We want to sell a 48 V class lithium iron phosphate home battery to solar installers, about 10,000 a year. It stands against a garage or utility room wall and feeds a separate inverter. They ask for at least 14 kWh, and 6 kW continuously until it's flat. The inverters accept 44 to 58 V and talk CAN or RS485, and bigger homes will want to link several batteries. The fitters' power cables are 50 mm² with the standard 8 mm battery plugs; data leads are RJ45.

In place, with everything on it, it may take 550 mm of wall, 300 mm of depth and 1 m of height. Keep it under 140 kg. Two fitters have to get it across the floor to the wall, and they'll use a hoist at the van and on stairs. It must be IP65, and do a full discharge in a 35 °C room without the cells passing 55 °C. Somebody will grab the top edge one day, so it has to stay up against a 250 N pull; walls get M8 anchors. If a cell goes bad and gasses, the box mustn't burst. Once it's standing there, the electrician connects it, switches it off and gets it going again after a short circuit from the front and sides, without dragging it out.

Ex-works cost should stay under 1,900 euros. The cells will eat about half of that, so be stingy with everything around them. We're a cabinet and battery assembler: presses, welding, lasers, brakes, machining and a coating line here, with moulders, foundries, extruders, die cutters, turned-part shops, board houses and cable makers within a day's drive.

**Design reasoning**

**Sixteen cells in 300 mm of depth**

The inverter's window sets the string. Sixteen cells run from 44.8 V (2.8 V each) to 57.6 V (3.6 V each); fifteen would leave the window at the bottom before they are empty. 14 kWh at 51.2 V asks for 273 Ah. The common prismatic format, 173.9 x 71.7 x 204.6 mm, is sold with 314 Ah, so one string gives 16 x 3.2 x 314 = 16.1 kWh. At the empty end 6 kW is 134 A, or about 141 A with the inverter's losses. I size the current path for 160 A.

The cells weigh 16 x 5.6 = 90 kg and decide the layout. One stack of sixteen is about 1,170 mm long, too tall. Standing them in tiers, with the 174 mm side across the depth, saves some 30 mm that I don't need, and gives three unequal stacks with six end plates. I lay them flat in two columns of eight, poles to the rear. Two columns at 180 mm pitch, plus some 45 mm each side for handle cups, fuse holder and round edges, give a body 450 wide and 235 deep. The electrics go above the columns, and the top comes to 895 mm.

The connectors could sit on the side or the top. Both fit the limits, but side plugs stick out where people pass, and top plugs stand where water collects. I cut the upper right corner at 45 degrees, 120 x 120 mm, and put the sockets on the slope. A moulded corner cover restores the outline; it slides forward after one M5 screw, and the cables leave through its open rear end.

**Stacks that swell**

Cells want a light squeeze when new and push hard when old. Foam pads of 2.2 mm, pressed to 1.5, give 0.15 MPa, about 5 kN on the stack. For the end of life I allow 50 kN. Threaded rods would do it, but four M8 rods stretch only about 1 mm at that load and want room beside each stack. Two loops of hard 301 strip, 20 x 1.2, have four legs with 96 mm² together: 50,000 / 96 = 520 MPa against a yield of 760, and they stretch 1.7 mm. They take 1.2 mm a side, 2.4 at the welded splice, and are cheap. The splice's seams run along the strip, because a seam across it would soften its whole width.

The end plates are hollow 6082-T6 extrusions, 16 mm thick, sawn to length. At 50 kN they come to about 175 MPa as simple beams, which is roughly the yield of 6063; 6082-T6 yields at about 250. The extrusion already holds the slots for the long M6 bolts to the rails and the ports for tapping screws. Only the hoist thread is drilled and tapped.

**A welded shell with its door at the back**

The shell is the frame: 1.5 mm DC01, laser welded and powder coated. At 10,000 a year, cost splits the sheet work. The front and top, the left side and floor, and the rear frame are large, simple blanks, so they are laser cut and, where needed, bent without dies of their own. The right side has a sunk recess and needs a press tool. Brackets, channels and angles run in progressive dies. The rails that take the stacks' bolts, and the wall brackets, are 2.5 mm S355.

A removable front would be handier for repair, but it puts a seam and screws where the customer looks. The lid goes at the rear, facing the cell poles. The rear frame is one piece, so the gasket crosses no seam. Pressed dimples 1.5 mm high stop the lid and squeeze the 2 mm foam by 25%, whatever the torque on the 23 M4 screws.

Four bought swivel castors, 80 kg each, carry it. If the floor leaves only two loaded, each sees 61 kg. For the hoist there is a cup in each side with an 8 mm rod behind its upper edge. Half the weight is 594 N. Hooked at mid-length, a free rod 131.6 mm long would see about 390 MPa, too much for S235, so it is welded to the side and the cup.

**Carrying 160 A, and stopping it**

The bars are copper, 20 x 3: 160 / 60 = 2.7 A/mm² between the holes. The aluminium links between cells are 40 x 2, so 2.0 A/mm², and are laser welded. Bars get 8 mm holes for M6, because a welded cabinet isn't accurate to tenths. The bar from the management board to the minus socket is made of ten 0.3 mm foils: the board rides on the stacks, the socket on the shell, and the link must give between them.

I estimate 9 kA into a dead short, still to be tested. MOSFETs on the management board should open first, backed by a breaker rated 10 kA, with two 100 A poles in parallel, and a 250 A strip fuse rated 20 kA. The breaker sits in a pocket on the left under a clear flap. The fuse sits behind a hatch with four screws on the right, and an insulating sleeve lines the hatch's window, so that a spanner meets no steel.

**Sealed, but able to breathe out**

IP65 rules out louvres, so heat leaves through the walls. I estimate 165 W lost at 160 A. A full discharge lasts 314 / 160 = 1.96 h, or 1.16 MJ; 90 kg of cells at about 1 kJ/kgK warm by 13 K even if no heat escapes. By that sum no fan is needed.

Gas from a bad cell passes through the flat space behind the lid to a bought relief vent in the floor, which opens at 40 mbar. At 50 mbar the lid, 434 x 760 mm, is pushed with about 1,650 N, or 66 N for each of its 25 screws, counting the two that it shares with the wall brackets. A heat-triggered aerosol extinguisher hangs on the left wall.

**Order of assembly**

Nuts and studs are pressed or welded in, and the shell is welded, coated and laid on its face. Castors, vent, sockets and charge display go in, then the breaker and the fuse holder with their bars. The stacks are pressed, strapped and welded on the bench, hoisted in through the back and bolted down. The tray with the management board follows, then the remaining bars. The bridge between the stacks comes last, so the string stays open until then. Fuse, hatch, flap, lid, wall brackets and corner cover finish it.

**Against the brief**

- Capacity: met, 16.1 kWh nominal.
- 6 kW until flat: met electrically, 160 A x 44.8 V = 7.2 kW. The heat is to be tested.
- Voltage window: met, 44.8 to 57.6 V.
- Plugs and data: met for the fittings, with two power sockets for the 8 mm plugs, and two data sockets with CAN and RS485, so the data line runs on from battery to battery. The power cables of linked batteries have to be joined outside. Linked running is to be tested, once I've worked out how many may be linked: a short inside one can draw about 9 kA from each of the others, and its breaker is rated 10 kA, its fuse 20 kA.
- Size: met. 494 mm wide over the turned-out wall brackets, 266.5 deep from display trim to wall, or 277.5 when the last push leaves the front wheels trailed forward, and 895 high.
- Mass: met, 121 kg.
- Moving it: missed. Castors carry it across the floor, but it tips too easily there without outriggers. The grips are to be tested at 600 N each and, as that is no more than their load, also at four times as much, 2,400 N, without breaking.
- IP65: to be tested.
- 35 °C room: to be tested. The sum above gives 48 °C as the cells' average after one discharge; hot spots and repeated cycles come on top.
- 250 N pull: to be tested. With the castors trailed inward the weight acts about 60 mm behind the front wheels, which keeps the rear ones down. But the wheels can roll, so the brackets take the whole pull: 125 N each and 132 MPa at the outer screw if it is central. At the left corner it puts about 245 N on one bracket, or 260 MPa, which could bend one of DC01. The brackets are therefore of S355, like the rails, which leaves a factor of 355 / 260 = 1.4. The anchor depends on the wall.
- Gassing cell: to be tested.
- Access: met for switching and changing the fuse. Connecting is to be tested, because of the cables' bend behind the cabinet.
- Cost: not costed, so the 1,900 euros aren't shown. The cells, the other bought parts and our own shop times have to be priced. Laser-cut large panels, strip straps, sawn extrusions and the missing fan serve it.

Weak spots:

- Any repair inside, beyond the fuse, means pulling the battery off the wall, and the breaker comes out only after the tray and the left stack.
- Free-standing it tips at 8 to 10 degrees, so it must be anchored. On the way to the wall and during repairs it needs bolt-on outriggers front and rear, the front ones until the anchors hold; their reach and their fixings on the shell have to be worked out.
- A straight push to the wall swings the rear castors' pedals under the cabinet, so these castors have to be turned outward before they can be braked.
- The air round the fuse may reach 83 °C by my estimate, which is why the fuse is a size above the breaker.
- At 50 kN the end plates have a factor of only 250 / 175 = 1.4, and the straps' welds soften part of the hard strip; an aged stack has to be tested. 6082-T6 is harder to extrude than 6063, so the extruder has to confirm the plates' 5 mm bore.
- The bend of the 50 mm² cables doesn't fit in the 30 mm behind the cabinet alone: at some 15 mm thick they want a radius of about 60 mm. It has to start inside the corner cover, which needs a layout with the real plugs and a trial fit. Deeper wall brackets can't do it alone, as the brief leaves only 22.5 mm for them.

The model that follows doesn't yet have the outriggers. Please don't release it before they are in, the cost is shown to be under 1,900 euros and the tests named above are passed, the grips' 2,400 N among them.

design.py (build123d, millimetres) builds the pieces and their assembly, and ends with product, the parts list, where each made piece names the folder of its shop programs. Its other words: bodies: what moves as one, the first standing still; joins: how the copies of a body hold; joints: a tree, each at 0 in the pose drawn; stops: copies that meet at the end of a range; rolls: how it runs on the floor; order: each copy with the way it comes from, and how far; show: about six seconds of the product at work; along: threaded on before the wire is fixed; limbs: a latch, tab or flap that bends as part of its piece; yearly: how many are made in a year; spec: the ratings, loads, sizes and flows of such a product; tools: tool points with their payload; harnesses: wires and cables with their ends, holds and runs, cut to length. Part 1 of 4:

FILE: design.py
"""Floor-standing LiFePO4 home battery, 51.2 V, 314 Ah: a welded steel cabinet on castors with two modules of eight cells."""

import math

from build123d import *


ROOT2 = math.sqrt(2)
UP = (Align.CENTER, Align.CENTER, Align.MIN)
DOWN = (Align.CENTER, Align.CENTER, Align.MAX)
FLIP = Rot(180, 0, 0)
HALF_TURN = Rot(0, 0, 180)
TO_REAR = Rot(-90, 0, 0)
SIDES = (-1, 1)

# Fasteners
CLEAR = {3: 3.4, 4: 4.5, 5: 5.5, 6: 6.6, 8: 8.4}
PITCH = {3: 0.5, 4: 0.7, 5: 0.8, 6: 1, 8: 1.25, 19: 1, 20: 1.5, 25: 1.5, 40: 1.5}
CLINCH_HOLE = {3: 4.2, 4: 5.4, 5: 6.4, 6: 8.7}
CLINCH_BODY = {3: 6.3, 4: 7.9, 5: 8.7, 6: 11}
CLINCH_SHANK, CLINCH_BITE = 0.9, 0.08  # the serrated ring that bites into the sheet is drawn as a tight shank
BLIND_NUT_H = {3: 7.5, 4: 8.5, 5: 11, 6: 12}
BLIND_FLOOR = 1.5
PAN_HEAD = {2.9: (5.5, 2.4), 3: (5.6, 2.4), 4: (8, 3.1), 4.2: (8, 3.5), 5: (9.5, 3.7)}
HEX_HEAD = {6: (10, 4), 8: (13, 5.3)}
HEX_NUT = {8: (13, 6.8)}  # ISO 4032: across flats, height
LOCK_NUT = {19: (22, 3), 20: (24, 5), 25: (30, 5), 40: (46, 7)}
FLANGE_NUT = {4: (7, 4.6, 10), 6: (10, 6, 14.2)}  # DIN 6923: across flats, height, flange
INSERT_NUT_H = 9.1  # DIN 6926 M6
CONICAL_WASHER = {6: (6.4, 14, 1.5), 8: (8.4, 18, 2)}  # DIN 6796: bore, outside, thickness
STUD_L, HOLDER_STUD_L, STUD_FLANGE, STUD_FLANGE_H, STUD_HOLE = 10, 16, 7.5, 1, 8  # weld studs M6, ISO 13918 PT
WELD_NUT_D, WELD_NUT_FLANGE = 10, 15
SQUARE_NUT, SQUARE_NUT_H, SQUARE_NUT_HOLE = 10, 5, 7  # weld nut M6, DIN 928
WASHER, SPRING_WASHER = (5.3, 10, 1), (5.1, 9.2, 1.2)  # M5: ISO 7089, and DIN 127 B pressed flat
O_RING, O_RING_GROOVE = {19: 1, 20: 1.5, 25: 1.5, 40: 2}, (1.3, 0.8)  # cord by bore; width and depth in cords
GLAND_PLAY = 0.3  # gland holes M20, M25 and M40
GASKET_PLAY = 0.3  # round the stops that set a gasket's squeeze
PILOT, HARD_PILOT, BOSS_D = 2.3, 2.5, 6  # for tapping screws 2.9: in PC-ABS, in PC and filled nylon
DRAFT, RIB_DRAFT, ROOT_R = 1, 0.6, 0.6

# Cabinet
WIDTH, DEPTH, HEIGHT = 450, 235, 895
SHEET = 1.5
HEAVY_SHEET, STRONG_SHEET = 2, 2.5
CUP_SHEET = 1.2
CUP_R, EMBOSS_R = 3, 5
X_SIDE = WIDTH / 2
Y_FRONT = -DEPTH / 2
Y_BACK = DEPTH / 2 - SHEET
Y_INSIDE = Y_FRONT + SHEET
Y_FRAME = Y_BACK - SHEET
Z_FLOOR = 75
R_EDGE, R_REAR = 25, 10  # the welded corners are drawn square, without their ground beads
X_SEAM = 180  # the right side meets the floor here
Z_LIP = 860
Z_FRAME_TOP = 880
WEDGE = 120
Z_WEDGE = HEIGHT - WEDGE
DIAGONAL = X_SIDE + Z_WEDGE  # x + z on the slope
SLOPE_L = WEDGE * ROOT2
RECESS_W, RECESS_DEPTH, RECESS_RAMP, RECESS_R = 200, 3, 6, 10
RECESS_Z = (116, 876)
X_RECESS = X_SIDE - RECESS_DEPTH
HANDLE_W, HANDLE_H, HANDLE_DEPTH, HANDLE_R, HANDLE_Z = 130, 38, 25, 15, 655
HANDLE_HOOK, GRIP_D, GRIP_PROUD = 24, 8, 0.5  # the cup goes on above the opening, for the fingertips
HANDLE_CUP = (HANDLE_W + 2, HANDLE_H + 2 + HANDLE_HOOK, HANDLE_R - 3, HANDLE_R + 1, HANDLE_DEPTH)
GRIP_L, GRIP_Z = HANDLE_CUP[0] - 0.4, HANDLE_Z + HANDLE_H / 2 - GRIP_PROUD + GRIP_D / 2
LIFT_Y, LIFT_Z = -79.5, (715, 215)  # blind M6 threads for flat brackets that steady it in its crate; it is hoisted by the handles' grips

# Rear lid and wall brackets
LID_X, LID_Z, LID_INSET, LID_R = 217, (96, 856), 8, 6
LID_LAND, LID_SCREW_EDGE, LID_SCREW_PITCH = 21, 9, 110
LID_RIB_Z, LID_RIB_W, LID_RIB_H = (245, 635), 12, 1.5
LID_RIB_X, LID_RIB_L = 95, 170
LID_RIBS = [(side * LID_RIB_X, z) for z in LID_RIB_Z for side in SIDES]
LID_DIMPLE = 8.6
LID_GASKET_T, LID_GASKET_INSET = 2, 0.5
LINER_T = 0.5
# Turned round on their screws, the brackets bring their anchor holes out past the sides; until then they are stowed turned inward
WALL_Z, WALL_GAP, WALL_H = 735, 30, 30
WALL_FOOT, WALL_SCREWS = 29, (-20, 20)
WALL_X = LID_X - LID_SCREW_EDGE - WALL_SCREWS[1]
WALL_WEB, ANCHOR_X, WALL_FLANGE, ANCHOR_HOLE = 32, 47, 59, 9  # from the middle between the screws
WALL_NUTS, WALL_TIES = ([(side * (WALL_X + x), WALL_Z) for side in SIDES] for x in WALL_SCREWS)  # the outer screws pass through the lid and pull on the frame

# Castors, and the channels over them
CASTOR_X, CASTOR_Y = 167.5, (-85, 83)
CASTOR_PLATE, CASTOR_PLATE_T = (72, 54), 3
CASTOR_HOLES, FLOOR_HOLE = (50, 35), 8
WHEEL_D, WHEEL_W, TRAIL = 50, 32, 20
AXLE_L, AXLE_THREAD, BUSH_D = 50, 22, 12  # bolt and nut clamp the fork's cheeks on the wheel's bush
Z_AXLE = WHEEL_D / 2 - Z_FLOOR
RACE_D, RACE_SPLIT, KING_PIN = 46, -9, 12
FORK_D, FORK_W, FORK_T, FORK_TOP, FORK_TAIL = 50, 42, 2.5, -15.5, 34
PEDAL_PIVOT, PEDAL_TIP, PEDAL_W, PEDAL_SWING = (34, -21), 75, 30, 14
CHANNEL_L, CHANNEL_W, CHANNEL_LIP, CHANNEL_RIM, CHANNEL_LEAN = 404, 58, 20, 12, 12
RELIEF_D, RELIEF_THREAD, RELIEF_BORE, RELIEF_H, RELIEF_PORT = 40, 11, 33, 14, (16, 8)  # the pressure vent in the floor
Z_SEAT = 118
ANGLE_L, ANGLE_FOOT, ANGLE_LEG = 130, 40, 35

# Cell modules: X across, Y along the stack, Z from the cells' base to their poles
CELL_L, CELL_T, CELL_H = 173.9, 71.7, 204.6  # prismatic 280 format
POLE_X, POLE_D, POLE_H = 61.5, 16, 2.6
VENT_L, VENT_W = 28, 16
POLE_COLLAR, FILL_X, FILL_D = (24, 1.4), 31, 8
CELLS = 8
PAD_T, PAD_GAP = 2.2, 1.5  # the cells are sorted by thickness, to 0.5 over a stack
CELL_PITCH = CELL_T + PAD_GAP
CELL_Y = [(k - (CELLS - 1) / 2) * CELL_PITCH for k in range(CELLS)]
GAP_Y = [y + CELL_PITCH / 2 for y in CELL_Y[:-1]]
STACK = CELLS * CELL_PITCH - PAD_GAP
INSULATOR_T = 1
PLATE_W, PLATE_T, PLATE_L, PLATE_R, PLATE_Z = CELL_L + 2 * LINER_T, 16, 172, 10, 20
PLATE_Y = STACK / 2 + INSULATOR_T + PLATE_T / 2
PLATE_SKIN, PLATE_PORT, PLATE_SLOT = 4, 3.3, (10, 7)
HOIST_D, HOIST_THREAD, HOIST_CORE, HOIST_DRILLED, HOIST_BORE = 8, 16, 6.8, 22, 5
PLATE_VOIDS = {14.5: 15, 38: 5, POLE_X - 7: 10, POLE_X + 7: 10}  # widths by their distance from the middle
PLATE_BOLTS, PLATE_BOLT_L, PLATE_BOLT_THREAD = [(-29, 1), (29, 1)], 182, 24
CAP_D, CAP_H, CAP_KEY, CAP_SOCKET = 10, 6, 5, 3.3  # head as ISO 4762 M6
MODULE_L = 2 * PLATE_Y + PLATE_T
MODULE_X, MODULE_Y, MODULE_Z = 90, -112, Z_SEAT + MODULE_L / 2
STRAP_W, STRAP_T, STRAP_Z = 20, 1.2, (22, 170)
STRAP_BUTT, SPLICE_L = 1, 70
Z_POLE = CELL_H + POLE_H
LINK_W, LINK_T, LINK_END, LINK_HUMP, LINK_CROWN = 40, 2, 14, 4, 10
BLOCK_H, BLOCK_EAR, BLOCK_SCREW = Z_POLE - PLATE_Z - PLATE_L, 3, 16
BLOCK_W, BLOCK_BOSS, CHEEK_X, CHEEK_T = 48, (17, 14.6), 22, 2.4
TAB_REACH = PLATE_Y - CELL_Y[-1]
CARRIER_W, CARRIER_T, CARRIER_BOSS, CARRIER_RIB = 173, 2.2, 8.5, 1.5
POLE_WINDOW, NEST_L, NEST_PLAY, HUMP_RIB_Y = 44, 40, 0.4, 3
SHIELD_Z, SHIELD_T, SHIELD_NOTCH = 14, 0.8, (36, 240)  # the module cover, above the cells' tops
SHIELD_SCREWS = [*[(POLE_X, y) for y in GAP_Y[::2]], *[(-POLE_X, k * (STACK / 2 - 7)) for k in (-1, 0, 1)]]
BOARD_T = 1.6
SENSE_W, SENSE_L = 56, 572
Z_SENSE = CELL_H + CARRIER_BOSS
SENSE_STUD = (-12, 20)  # from the middle of a link, or from the pole under an end tab
TAB_W, TAB_T, TAB_X = 10, 0.3, (21, POLE_X + SENSE_STUD[0])  # its tip on the board, its hole on the stud
WARM_TAPS = [(3, 5), (2, 6)]  # the studs that carry a thermistor, left and right
PROBE_T, PROBE_D, PROBE_BARREL, PROBE_L, PROBE_SOCKET = 0.8, 4, 9, 16, 36  # its barrel's end and its socket on the board, from the stud
RAIL_L, RAIL_EDGE, RAIL_R, RAIL_STEP = WIDTH - 2 * SHEET, -6, 4, 11
RAIL_WEB, RAIL_FLANGE, RAIL_CORNER, UPPER_WEB, UPPER_FLANGE = 16, 20, 11, 20.5, 41
RAIL_NOTCH_W, RAIL_NOTCH_DEPTH, RAIL_CROP = 35, 9, 8
Y_RAIL = MODULE_Y + PLATE_Z
Y_PLATE_END = Y_RAIL + PLATE_L
TERMINAL_X, TERMINAL_Y, TERMINAL_Z = MODULE_X - POLE_X, MODULE_Y + Z_POLE + LINK_T, MODULE_Z + PLATE_Y

# Slope panel and corner cover: X to the rear, Y up the slope, Z out of it
PAD_X, PAD_W, PAD_L, PAD_H = -30.5, 115, 108, 1  # the raised field under the sockets
SOCKET_X, DATA_X, DATA_BACK = 3, -46.5, 16
SOCKET_Y = (SLOPE_L / 2 - 23, SLOPE_L / 2 + 23)  # minus, plus
SOCKET_FLANGE, SOCKET_FLANGE_T, SOCKET_SCREWS, SOCKET_BARREL, SOCKET_BACK = 30, 4, 23, 18, 22
PEG_EDGE, PEG_X, PEG_NECK, PEG_HEAD, PEG_GAP, PEG_H = 15.5, (-83, 77), 4, 7, 2, 3.5  # low enough to pass under the cover's rear end
PEGS = [(x, PEG_EDGE) for x in (PEG_X[0], -1)] + [(x, SLOPE_L - PEG_EDGE) for x in PEG_X]
LOCK, LOCK_SEAT, LOCK_BORE = (67, 24), 9, 12
EARTH_POINTS = [(99, 24), (99, 36)]
LINER_STUDS = [(42, 24), (38, 75)]
SLOPE_LINER = [(-24, 10), (58, 10), (58, 125), (24, 125), (24, 42), (-24, 42)]
TIE_BRIDGE, TIE_BRIDGE_L, TIE_BRIDGE_SPAN, TIE_BRIDGE_W, TIE_BRIDGE_H, TIE_BRIDGE_T = (81, 85), 22, 10, 8, 6, SHEET
COVER_R, COVER_LAND = 3, 0.8
COVER_WALL, COVER_END, COVER_GAP = 2.5, 2, 0.2  # the ends thicken with their draft
WINDOW_RIMS, WINDOW_R = (RECESS_DEPTH + COVER_WALL + 0.2, 4), 12  # what stays of the rear end, at the side and under the top
GUIDE_RIB, GUIDE_PLAY = 1.3, 0.3
GUIDE_RIBS = [(PEG_EDGE, 59, 70, 90, 6), (SLOPE_L - PEG_EDGE, Y_FRONT, 84, 104, 3.5)]  # row of pegs; start, knee and tip; lead-in
KNURL_PITCH, KNURL_LAND, KNURL_DEPTH, KNURL_BAND = 8, 1, 0.5, 60
RUNNER_L, RUNNER_T, RUNNER_TOP, RUNNER_PILOTS = 170, 1, 17, (9, 13.5)
RUNNER_LIP, RUNNER_W, RUNNER_LIFT, LOWER_RUNNER_X = 9.5, 22, 0.5, -27
RUNNER_EDGE, RUNNER_LEAD_IN = PEG_EDGE + PEG_NECK / 2 + 0.4, (3, 1.5)
RUNNER_SCREWS = [(x, 16.5) for x in (-65, 0, 65)]

# Control pocket: X to the front, Y up, Z out, from the breaker's middle on the pocket's floor
POCKET_W, POCKET_H, POCKET_R, POCKET_Z = 155, 133, 16, 791
POCKET_DEPTH = 28
POCKET_CUP = (POCKET_W + 3, POCKET_H + 3, POCKET_R + 1.5, 7, POCKET_DEPTH - SHEET)
BREAKER_Y, BREAKER_Z = -20, 802
POCKET_MIDDLE = (BREAKER_Y, POCKET_Z - BREAKER_Z)
BUTTON, BUTTON_HOLE, BUTTON_TRAVEL = (-73.5, -28.5), 19.2, 2.5
RADIO_PLUG = (-73.5, 23)
RADIO_POSTS, RADIO_POST_L = [(-63.5, 49), (-63.5, -8.5)], 16
RADIO_BOARD, RADIO_MIDDLE = (32, 68), (-74, 20)
BREAKER_L, BREAKER_W, NOSE_W = 85, 54, 45  # modular device, two poles of 27
Z_NOSE, Z_SHOULDER, Z_DIN, Z_TUNNEL, Z_ARC_VENT = 8, -16, -60, -36, -53
CLAMP_X, CLAMP_L, CLAMP_ACCESS = 34, 12, 10  # terminal screws
TOGGLE_Z, TOGGLE_R, TOGGLE_W, TOGGLE_T, TOGGLE_THROW = 2, 7, 40, 5, 30
DIN_W, DIN_H, DIN_TROUGH, DIN_T, DIN_L = 35, 7.5, 27, 1, 50  # DIN rail 35 x 7.5
DIN_SCREWS = [(0, -14), (0, 14)]
BRACKET_STUDS = [(0, -49.5), (0, 49.5)]
BRACKET_L, BRACKET_W = 112, 40
FLAP_BASE, FLAP_APRON, FLAP_SEAT, FLAP_DECK = (96, 92, 10), (-52, 42), 1.3, 4.2
FLAP_W, FLAP_H, FLAP_R, FLAP_WALL, FLAP_RIM, FLAP_TOP = 64, 84, 6, 2, 5.7, 26
COLLAR, COLLAR_H = (FLAP_W - 8, FLAP_H - 8), 4
FLAP_NOSE_W, KNUCKLE_T, KNUCKLE_REACH, KNUCKLE_Y = 20, 2.2, 4.5, (18, 20.5, 29)  # the flap's arm, then the frame's two lugs
FLAP_GASKET_W, FLAP_GASKET_T, FLAP_SEAL_T, FLAP_STOP = 5, 2, 2.4, 8
FLAP_SCREWS = [(-40, -29.5), (-40, 29.5), (40, -39), (40, 39)]
HINGE_X, HINGE_Z, HINGE_PIN, FLAP_SWING = 41, 12, 3, 98
HINGE_L, HINGE_R, HINGE_KNURL, FLAP_EYE = 60, 4, 3, HINGE_PIN + 0.2
CATCH_X, CATCH_W, CATCH_T, CATCH_Z, CATCH_SWING = -48, 16, 1.6, 20, 6
CATCH_ROOT, CATCH_BARB, CATCH_RAMP, CATCH_FILLET = CATCH_X - 0.2, 1.5, 3.6, 0.8

# Fuse hatch and holder: X to the rear, Y up, Z out, from the hatch's middle in the recess
HATCH_Y, HATCH_Z, HATCH_W, HATCH_H, HATCH_R, HATCH_GAP = 15, 742, 98, 48, 3, 1.2
HATCH_SCREWS = [(-38, 17.5), (38, 17.5), (-41, -17.5), (41, -17.5)]
HATCH_SINK = (4.5, 6.3)  # hole and countersink
HATCH_WINDOW, HATCH_LUG, HATCH_FRAME = (88, 38), 8.5, (112, 62, 4)
SLEEVE_WALL, SLEEVE_PLAY, SLEEVE_L = 1.4, 0.2, 18.5
FUSE_BODY, FUSE_BODY_L, FUSE_BLADE_W = (22, 16, 3), 26, 16
PULLER_L, PULLER_WALL, PULLER_BARB, PULLER_REACH = 14, 1.6, 7, 20  # barbs and bead from the fuse's middle
HATCH_GASKET_T, HATCH_SQUEEZED, HATCH_DIMPLE = 1.5, 1, 8.4
Z_HATCH = HATCH_SQUEEZED - SHEET
FUSE_PITCH, FUSE_BLADE, Z_FUSE = 50.8, 2, -25  # strip fuse 50.8 on M8 studs
HOLDER_STUD, HOLDER_BACK, HOLDER_WALL, HOLDER_H, HOLDER_SCREW_Y = 70, -37, 3, 46, 17
HOLDER_LEDGE, HOLDER_BOSSES = 24, (20, 8)  # under the fuse bolts and the bars' screws
HOLDER_LEG, HOLDER_END = HATCH_FRAME[0] / 2 + 3.5, HOLDER_STUD + 10

# Charge bar: X right, Y up, Z out of the front
CHARGE_X, CHARGE_Z, CHARGE_W, CHARGE_L, CHARGE_PROUD = -152.5, 790, 25, 111, 1.5
RING_W, RING_L, RING_WALL, RING_Y, RING_PLAY = 19, 102, 2, 1.5, 0.5
LED_Y, LED_W, LED_H, LED_PLAY = (-22.5, -7.5, 7.5, 22.5), 6, 2.5, 0.4
GUIDE_BACK, GUIDE_FLANGE, LED_BOARD_Z, LED_BOARD_L, LED_SCREWS = -3.5, 4.5, -10, 78, [(0, -34), (0, 34)]

# Tray and management board, from the tray's underside
TRAY_W, TRAY_FOOT, TRAY_FLANGE, TRAY_TONGUE = 356, 2, 12, 20
Z_TRAY = Z_SEAT + MODULE_L + TRAY_FOOT
TRAY_SCREW_X = [side * (MODULE_X + POLE_X + k * BLOCK_SCREW) for side in SIDES for k in SIDES]
TRAY_EARTH, TRAY_REAR = (-142, 66), 88
TRAY_FEET, TRAY_FOOT_W = [(side * 156, y) for side in SIDES for y in (-58, 20)], 14
TRAY_TIES, TIE_L, TIE_W, TIE_H = [(56, 78), (105, -73), (45, -73)], 18, 4, 3
BMS_X, BMS_W, BMS_T, BMS_POST = (-115, 128), 130, 2, 10
BMS_TOP = BMS_POST + BMS_T
POST_Y = (SOCKET_X - 58, SOCKET_X + 58)
POST_X = (BMS_X[0] + 6, -47, BMS_X[1] - 6)
BMS_POSTS = [*[(x, y) for x in POST_X for y in POST_Y], *[(x, SOCKET_X) for x in POST_X[::2]], *[(TERMINAL_X - 3, SOCKET_X + 40 * side) for side in SIDES]]
SINK_X, SINK_W, SINK_BASE, SINK_GAP, FINS, FIN_PITCH, FIN_H = 70, 52.6, 4, 3.5, 6, 10, 32
SINK_POSTS = [(SINK_X + side * 2 * FIN_PITCH, y) for side in SIDES for y in POST_Y]
FETS, FET_PITCH, FET_ROW, FET_L, FET_H = 8, 12.5, 9, 11.7, 2.3
THERMAL_PAD_T, SPREADER_W, SPREADER_T, SPREADER_L = 1.5, 30, 6, FETS * FET_PITCH
Z_SPREADER = (SHEET + BMS_POST) / 2
LUG_X, LUG_Y, LUG_H = (TERMINAL_X, 115), (SOCKET_X - 20, SOCKET_X + 20), 13  # battery minus, pack minus
LUG_W, LUG_LEG, LUG_HOLE, LUG_PITCH = 13, 1.6, 1.9, 5.08
LUG_LEGS = [(i * LUG_PITCH, j * LUG_PITCH) for i in (-1, 0, 1) for j in (-1, 0, 1) if i or j]
LUGS = [(x, y) for x in LUG_X for y in LUG_Y]
Z_LUG = Z_TRAY + BMS_TOP + LUG_H

# Copper bars
BAR_W, BAR_T, TERMINAL_LAP, FOIL_T = 20, 3, 16, 0.3  # the terminals' bolts take 6 Nm: 5 kN, or 40 MPa on the end tabs
BAR_HOLE = {6: 8, 8: 10}  # wide enough for the tolerances of the welded cabinet
PRONG_W, PRONG_L = 13, 15
LAP_X = (-115, -95)
SUPPORT_X, SUPPORT_D, SUPPORT_H, SUPPORT_THREAD = (-50, 80), 25, 25, 9  # the feed bar's insulators, on the upper rail
FEED_Y, FEED_Z = Y_INSIDE + STRONG_SHEET + SUPPORT_H + BAR_T / 2, 776
MINUS_DROP_X = 132

# Aerosol extinguisher and bonding stud on the left wall
AEROSOL_Y, AEROSOL_Z, AEROSOL_EARS, AEROSOL_EAR_T = 65, 480, [(0, -58), (0, 58)], 2.5
BOND_Y, BOND_Z, RING_LUG_T = 94, 795, 1  # above the modules, where a socket reaches its nut


def frame(origin, x_dir, z_dir):
    return Plane(origin, x_dir, z_dir).location


def spot(place, *point):
    """A point of a frame, in the frame that holds it."""
    return list((place * Pos(*point)).position)


def grid(across, along):
    return [(i * across / 2, j * along / 2) for i in SIDES for j in SIDES]


def lid_corners(inset):
    """The rear lid's outline in x and z, set in all round."""
    x, low, high = LID_X - inset, LID_Z[0] + inset, LID_Z[1] - inset
    diagonal = DIAGONAL - (LID_INSET + inset) * ROOT2
    return [(-x, low), (x, low), (x, diagonal - x), (diagonal - high, high), (-x, high)]


def spaced(corners, pitch):
    """Points round an outline: on each corner, and evenly between."""
    points = []
    for a, b in zip(corners, corners[1:] + corners[:1]):
        count = math.ceil(math.dist(a, b) / pitch)
        points += [(a[0] + (b[0] - a[0]) * k / count, a[1] + (b[1] - a[1]) * k / count) for k in range(count)]
    return points


LID_SCREWS = [place for place in spaced(lid_corners(LID_SCREW_EDGE), LID_SCREW_PITCH) if all(math.dist(place, tie) > WALL_H for tie in WALL_TIES)]

# Where the sub-assemblies stand
RIGHT = frame((X_RECESS, 0, 0), (0, 1, 0), (1, 0, 0))
LEFT = frame((-X_SIDE, 0, 0), (0, -1, 0), (-1, 0, 0))
REAR = frame((0, Y_FRAME, 0), (1, 0, 0), (0, -1, 0))  # X right, Y up, Z into the cabinet
SLOPE = frame((X_SIDE, 0, Z_WEDGE), (0, 1, 0), (1, 0, 1))
POCKET = LEFT * Pos(-BREAKER_Y, BREAKER_Z, -POCKET_DEPTH)
HATCH = RIGHT * Pos(HATCH_Y, HATCH_Z)
CHARGE = frame((CHARGE_X, Y_FRONT, CHARGE_Z), (1, 0, 0), (0, -1, 0))
TRAY = Pos(0, 0, Z_TRAY)
LEFT_INSIDE = frame((SHEET - X_SIDE, 0, 0), (0, 1, 0), (1, 0, 0))
AEROSOL = LEFT_INSIDE * Pos(AEROSOL_Y, AEROSOL_Z)
MODULES = [frame((side * MODULE_X, MODULE_Y, MODULE_Z), (-side, 0, 0), (0, 1, 0)) for side in SIDES]
MODULE_ENDS = [HALF_TURN * Pos(0, PLATE_Y), Pos(0, PLATE_Y)]  # plus end, minus end
RAILS = [frame((0, Y_RAIL, MODULE_Z + side * PLATE_Y), (-side, 0, 0), (0, 1, 0)) for side in SIDES]
SUPPORTS = [Pos(x, Y_INSIDE, FEED_Z) * TO_REAR for x in SUPPORT_X]
CHANNELS = [Pos(0, y, Z_FLOOR + SHEET) * Rot(0, 0, turn) for y, turn in zip(CASTOR_Y, (180, 0))]
CASTORS = [Pos(side * CASTOR_X, y, Z_FLOOR) * Rot(0, 0, 90 - 90 * side) for y in CASTOR_Y for side in SIDES]
RUNNERS = [Pos(LOWER_RUNNER_X, RUNNER_EDGE), Pos(sum(PEG_X) / 2, SLOPE_L - RUNNER_EDGE) * HALF_TURN]
WALL_BRACKETS = [frame((side * WALL_X, DEPTH / 2, WALL_Z), (-side, 0, 0), (0, 1, 0)) for side in SIDES]
BATTERY_PLUS = frame((-TERMINAL_X, TERMINAL_Y, TERMINAL_Z), (-1, 0, 0), (0, 1, 0))
BATTERY_MINUS = Pos(TERMINAL_X, 0, Z_LUG)
PACK_MINUS = Pos(LUG_X[1], SOCKET_X, Z_LUG)
LINKS = [(POLE_X if k % 2 else -POLE_X, y) for k, y in enumerate(GAP_Y)]
SENSE_SCREWS = [(0, y) for y in GAP_Y[::2]]
TAPS = [(POLE_X, CELL_Y[0] - SENSE_STUD[1]), *[(x, y + math.copysign(SENSE_STUD[1], x)) for x, y in LINKS], (POLE_X, CELL_Y[-1] + SENSE_STUD[1])]


# ---------------------------------------------------------------- Shapes that several pieces share


def outline(points, radius=0):
    clockwise = sum(a[0] * b[1] - a[1] * b[0] for a, b in zip(points, points[1:] + points[:1])) < 0
    with BuildSketch() as sketch:
        with BuildLine():
            Polyline(*(points[::-1] if clockwise else points), close=True)
        make_face()
        if radius:
            fillet(sketch.vertices(), radius)
    return sketch.sketch


def span(x0, x1, y0, y1, radius=0):
    return outline([(x0, y0), (x1, y0), (x1, y1), (x0, y1)], radius)


def two_radii(width, height, upper, lower):
    """A rectangle whose upper and lower corners differ."""
    with BuildSketch() as sketch:
        Rectangle(width, height)
        fillet(sketch.vertices().group_by(Axis.Y)[-1], upper)
        fillet(sketch.vertices().group_by(Axis.Y)[0], lower)
    return sketch.sketch


def bent(points, thickness, radius=None):
    """The section of a bent strip about its middle line; the inside radius is one thickness unless given."""
    with BuildSketch() as sketch:
        with BuildLine():
            FilletPolyline(*points, radius=(radius or thickness) + thickness / 2)
        trace(line_width=thickness)
    return sketch.sketch


def mound(length, width, height):
    """An emboss with walls at 45 degrees, by the sizes of its flat top."""
    with BuildPart() as form:
        with BuildSketch():
            RectangleRounded(length + 2 * height, width + 2 * height, EMBOSS_R + height)
        extrude(amount=height, both=True)
        chamfer(form.edges().group_by(Axis.Z)[-1], height)
        split(bisect_by=Plane.XY)
    return form.part


def cup_body(width, height, upper, lower, depth, grow):
    with BuildPart() as body:
        extrude(two_radii(width + 2 * grow, height + 2 * grow, upper + grow, lower + grow), depth + grow, dir=(0, 0, -1))
        fillet(body.edges().group_by(Axis.Z)[0], CUP_R + grow)
    return body.part


def cup(*sizes):
    """A drawn cup by its inside sizes, with its rim on z = 0."""
    return cup_body(*sizes, CUP_SHEET) - cup_body(*sizes, 0)


def side_view(inset, low):
    """The cabinet seen from the side, in y and z, set in from its skin."""
    with BuildSketch() as sketch:
        add(span(Y_FRONT + inset, Y_BACK - inset, low, HEIGHT - inset))
        fillet(sketch.vertices().group_by(Axis.Y)[-1].sort_by(Axis.X)[0], R_EDGE - inset)
        fillet(sketch.vertices().group_by(Axis.Y)[-1].sort_by(Axis.X)[-1], R_REAR - inset)
    return sketch.sketch


def beyond_right(inset):
    """All that lies to the right of the recessed side, from a depth under its skin."""
    slant = math.atan2(RECESS_DEPTH, RECESS_RAMP)
    grow, blend = inset * math.tan(slant / 2), 4.5
    with BuildPart() as room:
        with BuildSketch(Plane.YZ.offset(X_SIDE - inset)):
            add(span(-DEPTH, DEPTH, 0, HEIGHT + WEDGE))
        extrude(amount=WEDGE)
        with BuildSketch(Plane((X_SIDE - inset, 0, sum(RECESS_Z) / 2), (0, -1, 0), (-1, 0, 0))):
            RectangleRounded(RECESS_W + 2 * grow, RECESS_Z[1] - RECESS_Z[0] + 2 * grow, RECESS_R + grow)
        extrude(amount=RECESS_DEPTH, taper=90 - math.degrees(slant))
        fillet(room.faces().sort_by(Axis.X)[0].edges(), blend - SHEET + inset)
        fillet(room.faces().filter_by(Axis.X).sort_by(Axis.X)[1].inner_wires()[0].edges(), blend - inset)
    return room.part


def roots(part, z, way=1):
    """The edges at which ribs and bosses rise from a moulding's floor."""
    floor = max(part.faces().filter_by(Axis.Z).filter_by_position(Axis.Z, z - 0.01, z + 0.01), key=lambda face: face.area)
    rising = {edge for face in part.faces() if way * (face.center(CenterOf.BOUNDING_BOX).Z - z) > 0.5 for edge in face.edges()}
    return [edge for wire in floor.inner_wires() if all(edge in rising for edge in wire.edges()) for edge in wire.edges()]


def sharp_edges(part, inside=True):
    """A moulding's inside corners, or its outside ones."""
    faces, found = {}, []
    for face in part.faces():
        for edge in face.edges():
            faces.setdefault(edge, []).append(face)
    for edge, (first, *others) in faces.items():
        step = first.normal_at(edge @ 0.5) - others[0].normal_at(edge @ 0.5) if others else Vector()
        if step.length > 0.8 and part.solid().is_inside(edge @ 0.5 + 0.03 * step) == inside:
            found.append(edge)
    return ShapeList(found)


def board(width, length, holes, thickness=BOARD_T):
    with BuildPart() as bare:
        with BuildSketch():
            RectangleRounded(width, length, 2)
            with Locations(*holes):
                Circle(1.6, mode=Mode.SUBTRACT)
        extrude(amount=thickness)
    return bare.part


def sheet(width, length, thickness):
    with BuildPart() as cut:
        with BuildSketch():
            RectangleRounded(width, length, 2)
        extrude(amount=thickness)
    return cut.part


# ---------------------------------------------------------------- Cabinet


def mitred_bend(radius, y, way):
    """A quarter bend of the top, whose edge follows the slope and stays square to the sheet."""
    z = HEIGHT - radius
    with BuildPart() as bend:
        with BuildSketch(Plane.YZ):
            with Locations((y, z)):
                Circle(radius)
                Circle(radius - SHEET, mode=Mode.SUBTRACT)
            with Locations((y + way * radius, z + radius)):
                Rectangle(2 * radius, 2 * radius, mode=Mode.INTERSECT)
        extrude(amount=X_SIDE, both=True)
        sections = []
        for angle in map(math.radians, range(-10, 101, 10)):
            x = DIAGONAL - z - radius * math.sin(angle)
            corners = [(x, radius - 3), (WIDTH, radius - 3), (WIDTH, radius + 1), (x, radius + 1)]
            sections.append(Face(Wire.make_polygon([(u, y + way * r * math.cos(angle), z + r * math.sin(angle)) for u, r in corners])))
        loft(sections, mode=Mode.SUBTRACT)
    return bend.part


def make_front_panel():
    """Front, top and rear lip in one sheet."""
    z_front, z_rear = HEIGHT - R_EDGE, HEIGHT - R_REAR
    with BuildPart() as panel:
        with BuildSketch(Plane.XZ.offset(-Y_INSIDE)) as face:
            add(outline([(-X_SIDE, Z_FLOOR), (X_SIDE, Z_FLOOR), (X_SIDE, Z_WEDGE), (DIAGONAL - z_front, z_front), (-X_SIDE, z_front)]))
            fillet(face.vertices().group_by(Axis.Y)[0], R_EDGE)
            with Locations((CHARGE_X, CHARGE_Z + RING_Y)):
                SlotOverall(RING_L + RING_PLAY, RING_W + RING_PLAY, rotation=90, mode=Mode.SUBTRACT)
        extrude(amount=SHEET)
        add(mitred_bend(R_EDGE, Y_FRONT + R_EDGE, -1))
        with BuildSketch(Plane.XY.offset(HEIGHT - SHEET)):
            add(span(-X_SIDE, X_SIDE - WEDGE, Y_FRONT + R_EDGE, Y_BACK - R_REAR))
        extrude(amount=SHEET)
        add(mitred_bend(R_REAR, Y_BACK - R_REAR, 1))
        with BuildSketch(Plane.XZ.offset(-Y_BACK)):
            add(outline([(-X_SIDE, Z_LIP), (DIAGONAL - Z_LIP, Z_LIP), (DIAGONAL - z_rear, z_rear), (-X_SIDE, z_rear)]))
        extrude(amount=SHEET)
    return panel.part


def side_and_floor(side, top):
    """The section of a side, round its lower edge to the seam in the floor."""
    x, z = side * (X_SIDE - SHEET / 2), Z_FLOOR + SHEET / 2
    return bent([(x, top), (x, z), (X_SEAM, z)], SHEET, R_EDGE - SHEET)


def make_left_side_and_floor():
    with BuildPart() as wrap:
        with BuildSketch(Plane.XZ.offset(-Y_BACK)):
            add(side_and_floor(-1, HEIGHT))
        extrude(amount=Y_BACK - Y_INSIDE)
        with BuildSketch(Plane.YZ):
            add(side_view(SHEET, 0))
            add(span(0, Y_BACK, 0, Z_LIP))
        extrude(amount=WIDTH, both=True, mode=Mode.INTERSECT)
        with BuildSketch(Plane(LEFT)):
            with Locations((0, POCKET_Z)):
                add(two_radii(POCKET_W, POCKET_H, POCKET_R, 3))
            with Locations((0, HANDLE_Z)):
                add(two_radii(HANDLE_W, HANDLE_H, 2, HANDLE_R))
            with Locations((-LIFT_Y, LIFT_Z[0])):
                Circle(CLEAR[6] / 2)
        extrude(amount=-SHEET, mode=Mode.SUBTRACT)
        with BuildSketch(Plane.XY.offset(Z_FLOOR)):  # castor screws and vent
            with Locations(*[(side * CASTOR_X, y) for side in SIDES for y in CASTOR_Y]):
                with Locations(*grid(*CASTOR_HOLES)):
                    Circle(FLOOR_HOLE / 2)
            with Locations((0, CASTOR_Y[1])):
                Circle((RELIEF_D + GLAND_PLAY) / 2)
        extrude(amount=SHEET, mode=Mode.SUBTRACT)
    return wrap.part


def right_openings():
    with BuildSketch() as openings:
        with Locations((0, HANDLE_Z)):
            add(two_radii(HANDLE_W, HANDLE_H, 2, HANDLE_R))
        with Locations((HATCH_Y, HATCH_Z)):
            RectangleRounded(HATCH_W + 2 * HATCH_GAP, HATCH_H + 2 * HATCH_GAP, HATCH_R + HATCH_GAP)
        with Locations(*[(LIFT_Y, z) for z in LIFT_Z]):
            Circle(CLEAR[6] / 2)
    return openings.sketch


def make_right_side():
    edge, floor, z_top = RECESS_W / 2, RECESS_W / 2 - RECESS_RAMP, Z_WEDGE + RECESS_DEPTH
    z_low = RECESS_Z[0] - RECESS_RAMP
    with BuildPart() as side:
        with BuildSketch(Plane(RIGHT)):
            add(outline([(Y_INSIDE, z_low), (Y_BACK, z_low), (Y_BACK, Z_WEDGE), (edge, Z_WEDGE), (floor, z_top), (-floor, z_top), (-edge, Z_WEDGE), (Y_INSIDE, Z_WEDGE)]))
            add(right_openings(), mode=Mode.SUBTRACT)
        extrude(amount=2 * RECESS_DEPTH, both=True)
        add(beyond_right(SHEET), mode=Mode.INTERSECT)
        add(beyond_right(0), mode=Mode.SUBTRACT)
        with BuildSketch(Plane.XZ.offset(-Y_BACK)):
            add(side_and_floor(1, z_low))
        extrude(amount=Y_BACK - Y_INSIDE)
        with BuildSketch(Plane.XY.offset(Z_FLOOR)):  # castor screws
            with Locations(*[(CASTOR_X, y) for y in CASTOR_Y]):
                with Locations(*grid(*CASTOR_HOLES)):
                    Circle(FLOOR_HOLE / 2)
        extrude(amount=SHEET, mode=Mode.SUBTRACT)
    return side.part


def slope_openings():
    with BuildSketch() as openings:
        with Locations(*[(SOCKET_X, y) for y in SOCKET_Y]):
            Circle(SOCKET_BARREL / 2 + 0.25)
            with Locations(*grid(SOCKET_SCREWS, SOCKET_SCREWS)):
                Circle(CLINCH_HOLE[3] / 2)
        with Locations(*[(DATA_X, y) for y in SOCKET_Y]):
            Circle((20 + GLAND_PLAY) / 2)
        with Locations(*PEGS):
            Circle(CLINCH_HOLE[4] / 2)
        with Locations(LOCK, *EARTH_POINTS):
            Circle(CLINCH_HOLE[5] / 2)
        with Locations(*LINER_STUDS):
            Circle(2)
    return openings.sketch


def make_slope_panel():
    """The connector panel; its upper corners follow the top's bends."""
    low, high = SHEET / ROOT2, SLOPE_L - SHEET / ROOT2
    edge, floor, notch = RECESS_W / 2 + 0.5, RECESS_W / 2 - RECESS_RAMP + 0.5, low + RECESS_DEPTH * ROOT2
    with BuildPart() as panel:
        with BuildSketch():
            add(outline([(Y_INSIDE, low), (-edge, low), (-floor, notch), (floor, notch), (edge, low), (Y_FRAME, low), (Y_FRAME, high), (Y_INSIDE, high)]))
            for x, way, radius in ((Y_INSIDE, 1, R_EDGE - 1), (Y_FRAME, -1, R_REAR - 1)):
                with Locations((x, high)):
                    Rectangle(2 * radius, 2 * radius * ROOT2, mode=Mode.SUBTRACT)
                with Locations((x + way * radius, high - radius * ROOT2)):
                    Ellipse(radius, radius * ROOT2)
        extrude(amount=-SHEET)
        with Locations((PAD_X, SLOPE_L / 2, 0)):
            add(mound(PAD_W, PAD_L, PAD_H))
        with Locations((PAD_X, SLOPE_L / 2, -SHEET)):
            add(mound(PAD_W, PAD_L, PAD_H), mode=Mode.SUBTRACT)
        extrude(slope_openings(), 2 * SHEET, both=True, mode=Mode.SUBTRACT)
    return panel.part


def make_tie_bridge():
    """Takes the tie that relieves the outgoing cables. The loop stands on two welded feet"""
    low, high = TIE_BRIDGE_T / 2, TIE_BRIDGE_H + TIE_BRIDGE_T / 2
    end, leg = TIE_BRIDGE_L / 2, TIE_BRIDGE_SPAN / 2
    with BuildPart() as bridge:
        with BuildSketch(Plane.YZ):
            add(bent([(-end, low), (-leg, low), (-leg, high), (leg, high), (leg, low), (end, low)], TIE_BRIDGE_T))
        extrude(amount=TIE_BRIDGE_W / 2, both=True)
    return bridge.part


def make_rear_frame():
    x, diagonal = X_SIDE - SHEET, DIAGONAL - SHEET * ROOT2
    with BuildPart() as rear:
        with BuildSketch() as face:
            add(outline([(-x, Z_FLOOR + SHEET), (x, Z_FLOOR + SHEET), (x, diagonal - x), (diagonal - Z_FRAME_TOP, Z_FRAME_TOP), (-x, Z_FRAME_TOP)]))
            fillet(face.vertices().group_by(Axis.Y)[0], R_EDGE - SHEET)
            add(outline(lid_corners(LID_LAND), LID_R), mode=Mode.SUBTRACT)
            with Locations(*LID_SCREWS):
                Circle(CLINCH_HOLE[4] / 2, mode=Mode.SUBTRACT)
            with Locations(*WALL_TIES):
                Circle(CLINCH_HOLE[5] / 2, mode=Mode.SUBTRACT)
        extrude(amount=SHEET)
    return rear.part


def make_handle_cup():
    with BuildPart() as handle:
        add(cup(*HANDLE_CUP))
    return handle.part


def make_handle_grip():
    """A round bar behind the opening's upper edge: fingers, or a hoist's hook, bear on it and not on the cut sheet."""
    with BuildPart() as grip:
        with BuildSketch(Plane.YZ):
            Circle(GRIP_D / 2)
        extrude(amount=GRIP_L / 2, both=True)
    return grip.part


def pocket_openings():
    with BuildSketch() as openings:
        RectangleRounded(NOSE_W + 1, BREAKER_W + 1, 0.8)  # cover window 46 for a modular device
        with Locations(*grid(2 * CLAMP_X, BREAKER_W / 2)):  # with the flap's frame off, an insulated key reaches the terminal screws
            Circle(CLAMP_ACCESS / 2)
        with Locations(BUTTON):
            Circle(BUTTON_HOLE / 2)
        with Locations(RADIO_PLUG):
            Circle((25 + GLAND_PLAY) / 2)
        with Locations(*FLAP_SCREWS, *RADIO_POSTS):
            Circle(CLINCH_HOLE[4] / 2)
        with Locations(*BRACKET_STUDS):
            Circle(2)
    return openings.sketch


def make_control_pocket():
    with BuildPart() as pocket:
        with Locations((*POCKET_MIDDLE, POCKET_DEPTH - SHEET)):
            add(cup(*POCKET_CUP))
        extrude(pocket_openings(), -CUP_SHEET, mode=Mode.SUBTRACT)
    return pocket.part


def hatch_window(inset=0):
    """As large as the hatch's gasket allows, with a lug round each screw."""
    with BuildSketch() as window:
        Rectangle(*(size - 2 * inset for size in HATCH_WINDOW))
        with Locations(*HATCH_SCREWS):
            Circle(HATCH_LUG + inset, mode=Mode.SUBTRACT)
        fillet(window.vertices(), HATCH_R + 1 - inset)
    return window.sketch


def make_hatch_frame():
    """The hatch lands on a bare dimple at each screw, which sets the gasket's squeeze and earths it."""
    with BuildPart() as seat:
        with BuildSketch():
            RectangleRounded(*HATCH_FRAME)
            add(hatch_window(), mode=Mode.SUBTRACT)
        extrude(amount=HEAVY_SHEET)
        for depth, mode in ((HEAVY_SHEET, Mode.ADD), (0, Mode.SUBTRACT)):
            with Locations(*[(x, y, depth) for x, y in HATCH_SCREWS]):
                Cone(HATCH_DIMPLE / 2 + HATCH_SQUEEZED, HATCH_DIMPLE / 2, HATCH_SQUEEZED, align=UP, mode=mode)
        with Locations(*HATCH_SCREWS):
            Hole(CLINCH_HOLE[3] / 2)
    return seat.part


def make_base_channel():
    """Lies over two castors; the modules stand on its lip.
    Its web leans inward, so that a module's strap has passed both lips before its cells go between the rails."""
    half, low, high = CHANNEL_W / 2, HEAVY_SHEET / 2, Z_SEAT - Z_FLOOR - SHEET - HEAVY_SHEET / 2
    with BuildPart() as channel:
        with BuildSketch(Plane.YZ):
            add(bent([(half, CHANNEL_RIM), (half, low), (-half, low), (-half - CHANNEL_LEAN, high), (-half - CHANNEL_LEAN - CHANNEL_LIP, high)], HEAVY_SHEET))
        extrude(amount=CHANNEL_L / 2, both=True)
        with BuildSketch():
            with Locations((-CASTOR_X, 0), (CASTOR_X, 0)):
                with Locations(*grid(*CASTOR_HOLES)):
                    Circle(CLINCH_HOLE[6] / 2)
            Circle(RELIEF_D / 2 + 0.5)
        extrude(amount=HEAVY_SHEET, mode=Mode.SUBTRACT)
    return channel.part


def make_side_angle():
    """Ties the lips of both channels to a side, which lies at x = 0."""
    middle = HEAVY_SHEET / 2
    with BuildPart() as angle:
        with BuildSketch(Plane.XZ):
            add(bent([(middle, ANGLE_LEG), (middle, middle), (ANGLE_FOOT, middle)], HEAVY_SHEET))
        extrude(amount=ANGLE_L / 2, both=True)
    return angle.part


def z_rail(web, flange, right):
    """A Z section behind the front, for the module bolts. Its ends are welded to both sides; the right one is stepped for the recess."""
    crown, foot = -STRONG_SHEET / 2, Y_INSIDE - Y_RAIL + STRONG_SHEET / 2
    with BuildPart() as rail:
        with BuildSketch(Plane.YZ):
            add(bent([(RAIL_EDGE, crown), (web, crown), (web, foot), (web + flange, foot)], STRONG_SHEET, RAIL_R))
        extrude(amount=RAIL_L / 2, both=True)
        with Locations((right * RAIL_L / 2, 0)):
            Box(2 * RECESS_DEPTH, 4 * web, RAIL_STEP, align=DOWN, mode=Mode.SUBTRACT)
        with Locations((-MODULE_X, 0), (MODULE_X, 0)):
            with Locations(*PLATE_BOLTS):
                Hole(SQUARE_NUT_HOLE / 2)
    return rail.part


def make_module_rail():
    """The corners of its flange clear the cabinet's round lower edges."""
    with BuildPart() as rail:
        add(z_rail(RAIL_WEB, RAIL_FLANGE, 1))
        chamfer(rail.edges().filter_by(Axis.Z).group_by(Axis.Y)[-1], RAIL_CORNER)
    return rail.part


def make_upper_rail():
    """Its tall flange carries the feed bar's insulators; it is notched round the charge bar and cropped under the slope."""
    own = RAILS[1].inverse()
    with BuildPart() as rail:
        add(z_rail(UPPER_WEB, UPPER_FLANGE, -1))
        with BuildSketch():  # slots for the tray's tongues
            with Locations(*[(side * MODULE_X, PLATE_T / 2 + TRAY_FOOT + SHEET / 2) for side in SIDES]):
                SlotOverall(TRAY_TONGUE + 4, SHEET + 1.6)
        extrude(amount=-STRONG_SHEET, mode=Mode.SUBTRACT)
        with BuildSketch(Plane(own * Pos(CHARGE_X, Y_INSIDE, FEED_Z))):
            RectangleRounded(RAIL_NOTCH_W, 2 * RAIL_NOTCH_DEPTH, HEAVY_SHEET)
        extrude(amount=UPPER_FLANGE, both=True, mode=Mode.SUBTRACT)
        split(bisect_by=Plane(own * SLOPE).offset(-RAIL_CROP), keep=Keep.BOTTOM)
        with Locations(*[own * support for support in SUPPORTS]):
            Hole(3)  # clinch studs M6
    return rail.part


def make_rear_lid():
    """Its outer face lies on z = 0. A dimple at each screw lands bare on the frame: it sets the gasket's squeeze and earths the lid."""
    with BuildPart() as lid:
        with BuildSketch():
            add(outline(lid_corners(0), LID_R))
            with Locations(*WALL_NUTS):
                Circle(CLINCH_HOLE[5] / 2, mode=Mode.SUBTRACT)
        extrude(amount=SHEET)
        rib = mound(LID_RIB_L, LID_RIB_W, LID_RIB_H)
        with Locations(*[Pos(x, z, 0) * FLIP for x, z in LID_RIBS]):
            add(rib)
        with Locations(*[Pos(x, z, SHEET) * FLIP for x, z in LID_RIBS]):
            add(rib, mode=Mode.SUBTRACT)
        for depth, mode in ((SHEET, Mode.ADD), (0, Mode.SUBTRACT)):
            with Locations(*[(x, z, depth) for x, z in LID_SCREWS + WALL_TIES]):
                Cone(LID_DIMPLE / 2 + SHEET, LID_DIMPLE / 2, SHEET, align=UP, mode=mode)
        with Locations(*LID_SCREWS):
            Hole(CLEAR[4] / 2)
        with Locations(*WALL_TIES):
            Hole(CLEAR[5] / 2)
    return lid.part


def make_lid_gasket():
    with BuildPart() as gasket:
        with BuildSketch():
            add(outline(lid_corners(LID_GASKET_INSET), LID_R))
            add(outline(lid_corners(LID_LAND), LID_R), mode=Mode.SUBTRACT)
            with Locations(*LID_SCREWS, *WALL_TIES):
                Circle(LID_DIMPLE / 2 + SHEET + GASKET_PLAY, mode=Mode.SUBTRACT)
        extrude(amount=LID_GASKET_T)
    return gasket.part


def make_lid_liner():
    return sheet(2 * (LID_X - LID_LAND) - 10, STACK + 16, LINER_T)


def make_wall_bracket():
    low, high = STRONG_SHEET / 2, WALL_GAP - STRONG_SHEET / 2
    with BuildPart() as bracket:
        with BuildSketch(Plane.XZ):
            add(bent([(-WALL_FOOT, low), (WALL_WEB, low), (WALL_WEB, high), (WALL_FLANGE, high)], STRONG_SHEET, RAIL_R))
        extrude(amount=WALL_H / 2, both=True)
        with BuildSketch():
            add(span(-WALL_FOOT, WALL_FLANGE, -WALL_H / 2, WALL_H / 2, 2))
            with Locations(*[(x, 0) for x in WALL_SCREWS]):
                Circle(CLEAR[5] / 2, mode=Mode.SUBTRACT)
            with Locations((ANCHOR_X, 0)):
                Circle(ANCHOR_HOLE / 2, mode=Mode.SUBTRACT)  # M8 wall anchor
        extrude(amount=WALL_GAP, mode=Mode.INTERSECT)
    return bracket.part


def make_fuse_hatch():
    with BuildPart() as hatch:
        with BuildSketch():
            RectangleRounded(HATCH_W, HATCH_H, HATCH_R)
        extrude(amount=SHEET)
        with Locations(*[(x, y, SHEET) for x, y in HATCH_SCREWS]):
            CounterSinkHole(HATCH_SINK[0] / 2, HATCH_SINK[1] / 2, counter_sink_angle=90)
    return hatch.part


def make_hatch_gasket():
    with BuildPart() as gasket:
        with BuildSketch():
            RectangleRounded(HATCH_W + 2, HATCH_H + 2, HATCH_R + 1)
            add(hatch_window(), mode=Mode.SUBTRACT)
            with Locations(*HATCH_SCREWS):
                Circle(HATCH_DIMPLE / 2 + HATCH_SQUEEZED + GASKET_PLAY, mode=Mode.SUBTRACT)
        extrude(amount=HATCH_GASKET_T)
    return gasket.part

def make_slope_liner():
    """Lines the slope over the fuse and the plus bar."""
    with BuildPart() as liner:
        with BuildSketch():
            add(outline(SLOPE_LINER, 3))
            with Locations(*LINER_STUDS):
                Circle(CLEAR[4] / 2, mode=Mode.SUBTRACT)
        extrude(amount=LINER_T)
    return liner.part


# ---------------------------------------------------------------- Corner cover


def knurl_places():
    """The diamond dimples: on the front's triangle, and in two bands on the top."""
    half, places = KNURL_PITCH / 2, []
    for row in range(int(WEDGE / half)):
        for x in [X_SIDE - COVER_R - half * (1 + row % 2) - KNURL_PITCH * k for k in range(WEDGE // KNURL_PITCH)]:
            step = half * (row + 1)
            if x + HEIGHT - R_EDGE - step > DIAGONAL + KNURL_PITCH / 2:
                places.append(frame((x, Y_FRONT, HEIGHT - R_EDGE - step), (1, 0, 0), (0, 1, 0)))
            if step < KNURL_BAND and x > X_SIDE - WEDGE + KNURL_PITCH:
                places += [Pos(x, y, HEIGHT) * FLIP for y in (Y_FRONT + R_EDGE + step, Y_BACK - R_REAR - step)]
    return places


def knurl_dimple():
    side = (KNURL_PITCH - KNURL_LAND) / ROOT2
    with BuildPart() as dimple:
        with BuildSketch():
            Rectangle(side, side, rotation=45)
        extrude(amount=KNURL_DEPTH, taper=62)
    return dimple.part


def cable_window():
    """The cover's rear end is open up to its ridge, so that it passes over the plugs and the bends of the data leads."""
    low, high = WINDOW_RIMS[0] * ROOT2, SLOPE_L - WINDOW_RIMS[1] * ROOT2
    with BuildPart() as window:
        with BuildSketch(Plane.YZ.offset(Y_BACK - R_REAR)) as opening:
            add(outline([(low, 0), (high, 0), ((low + high) / 2, (high - low) / 2)]))
            fillet(opening.vertices().sort_by(Axis.Y)[-1], WINDOW_R)
        extrude(amount=R_REAR)
    return window.part


def guide_rib(row, start, knee, tip, lead_in):
    """It finds the pegs' heads and rides on them, so that the cover's weight rests on both rows."""
    underside, edge = Plane.XY.offset(PEG_GAP / 2), row + PEG_HEAD / 2 + GUIDE_PLAY
    flank = [(start, edge), (knee, edge), (tip, edge + lead_in)]
    with BuildPart() as rib:
        with BuildSketch(underside):
            add(outline(flank + [(x, y + GUIDE_RIB) for x, y in flank[::-1]]))
        extrude(amount=20)
        draft(rib.faces().filter_by(Axis.Z, reverse=True), underside, -RIB_DRAFT)
    return rib.part
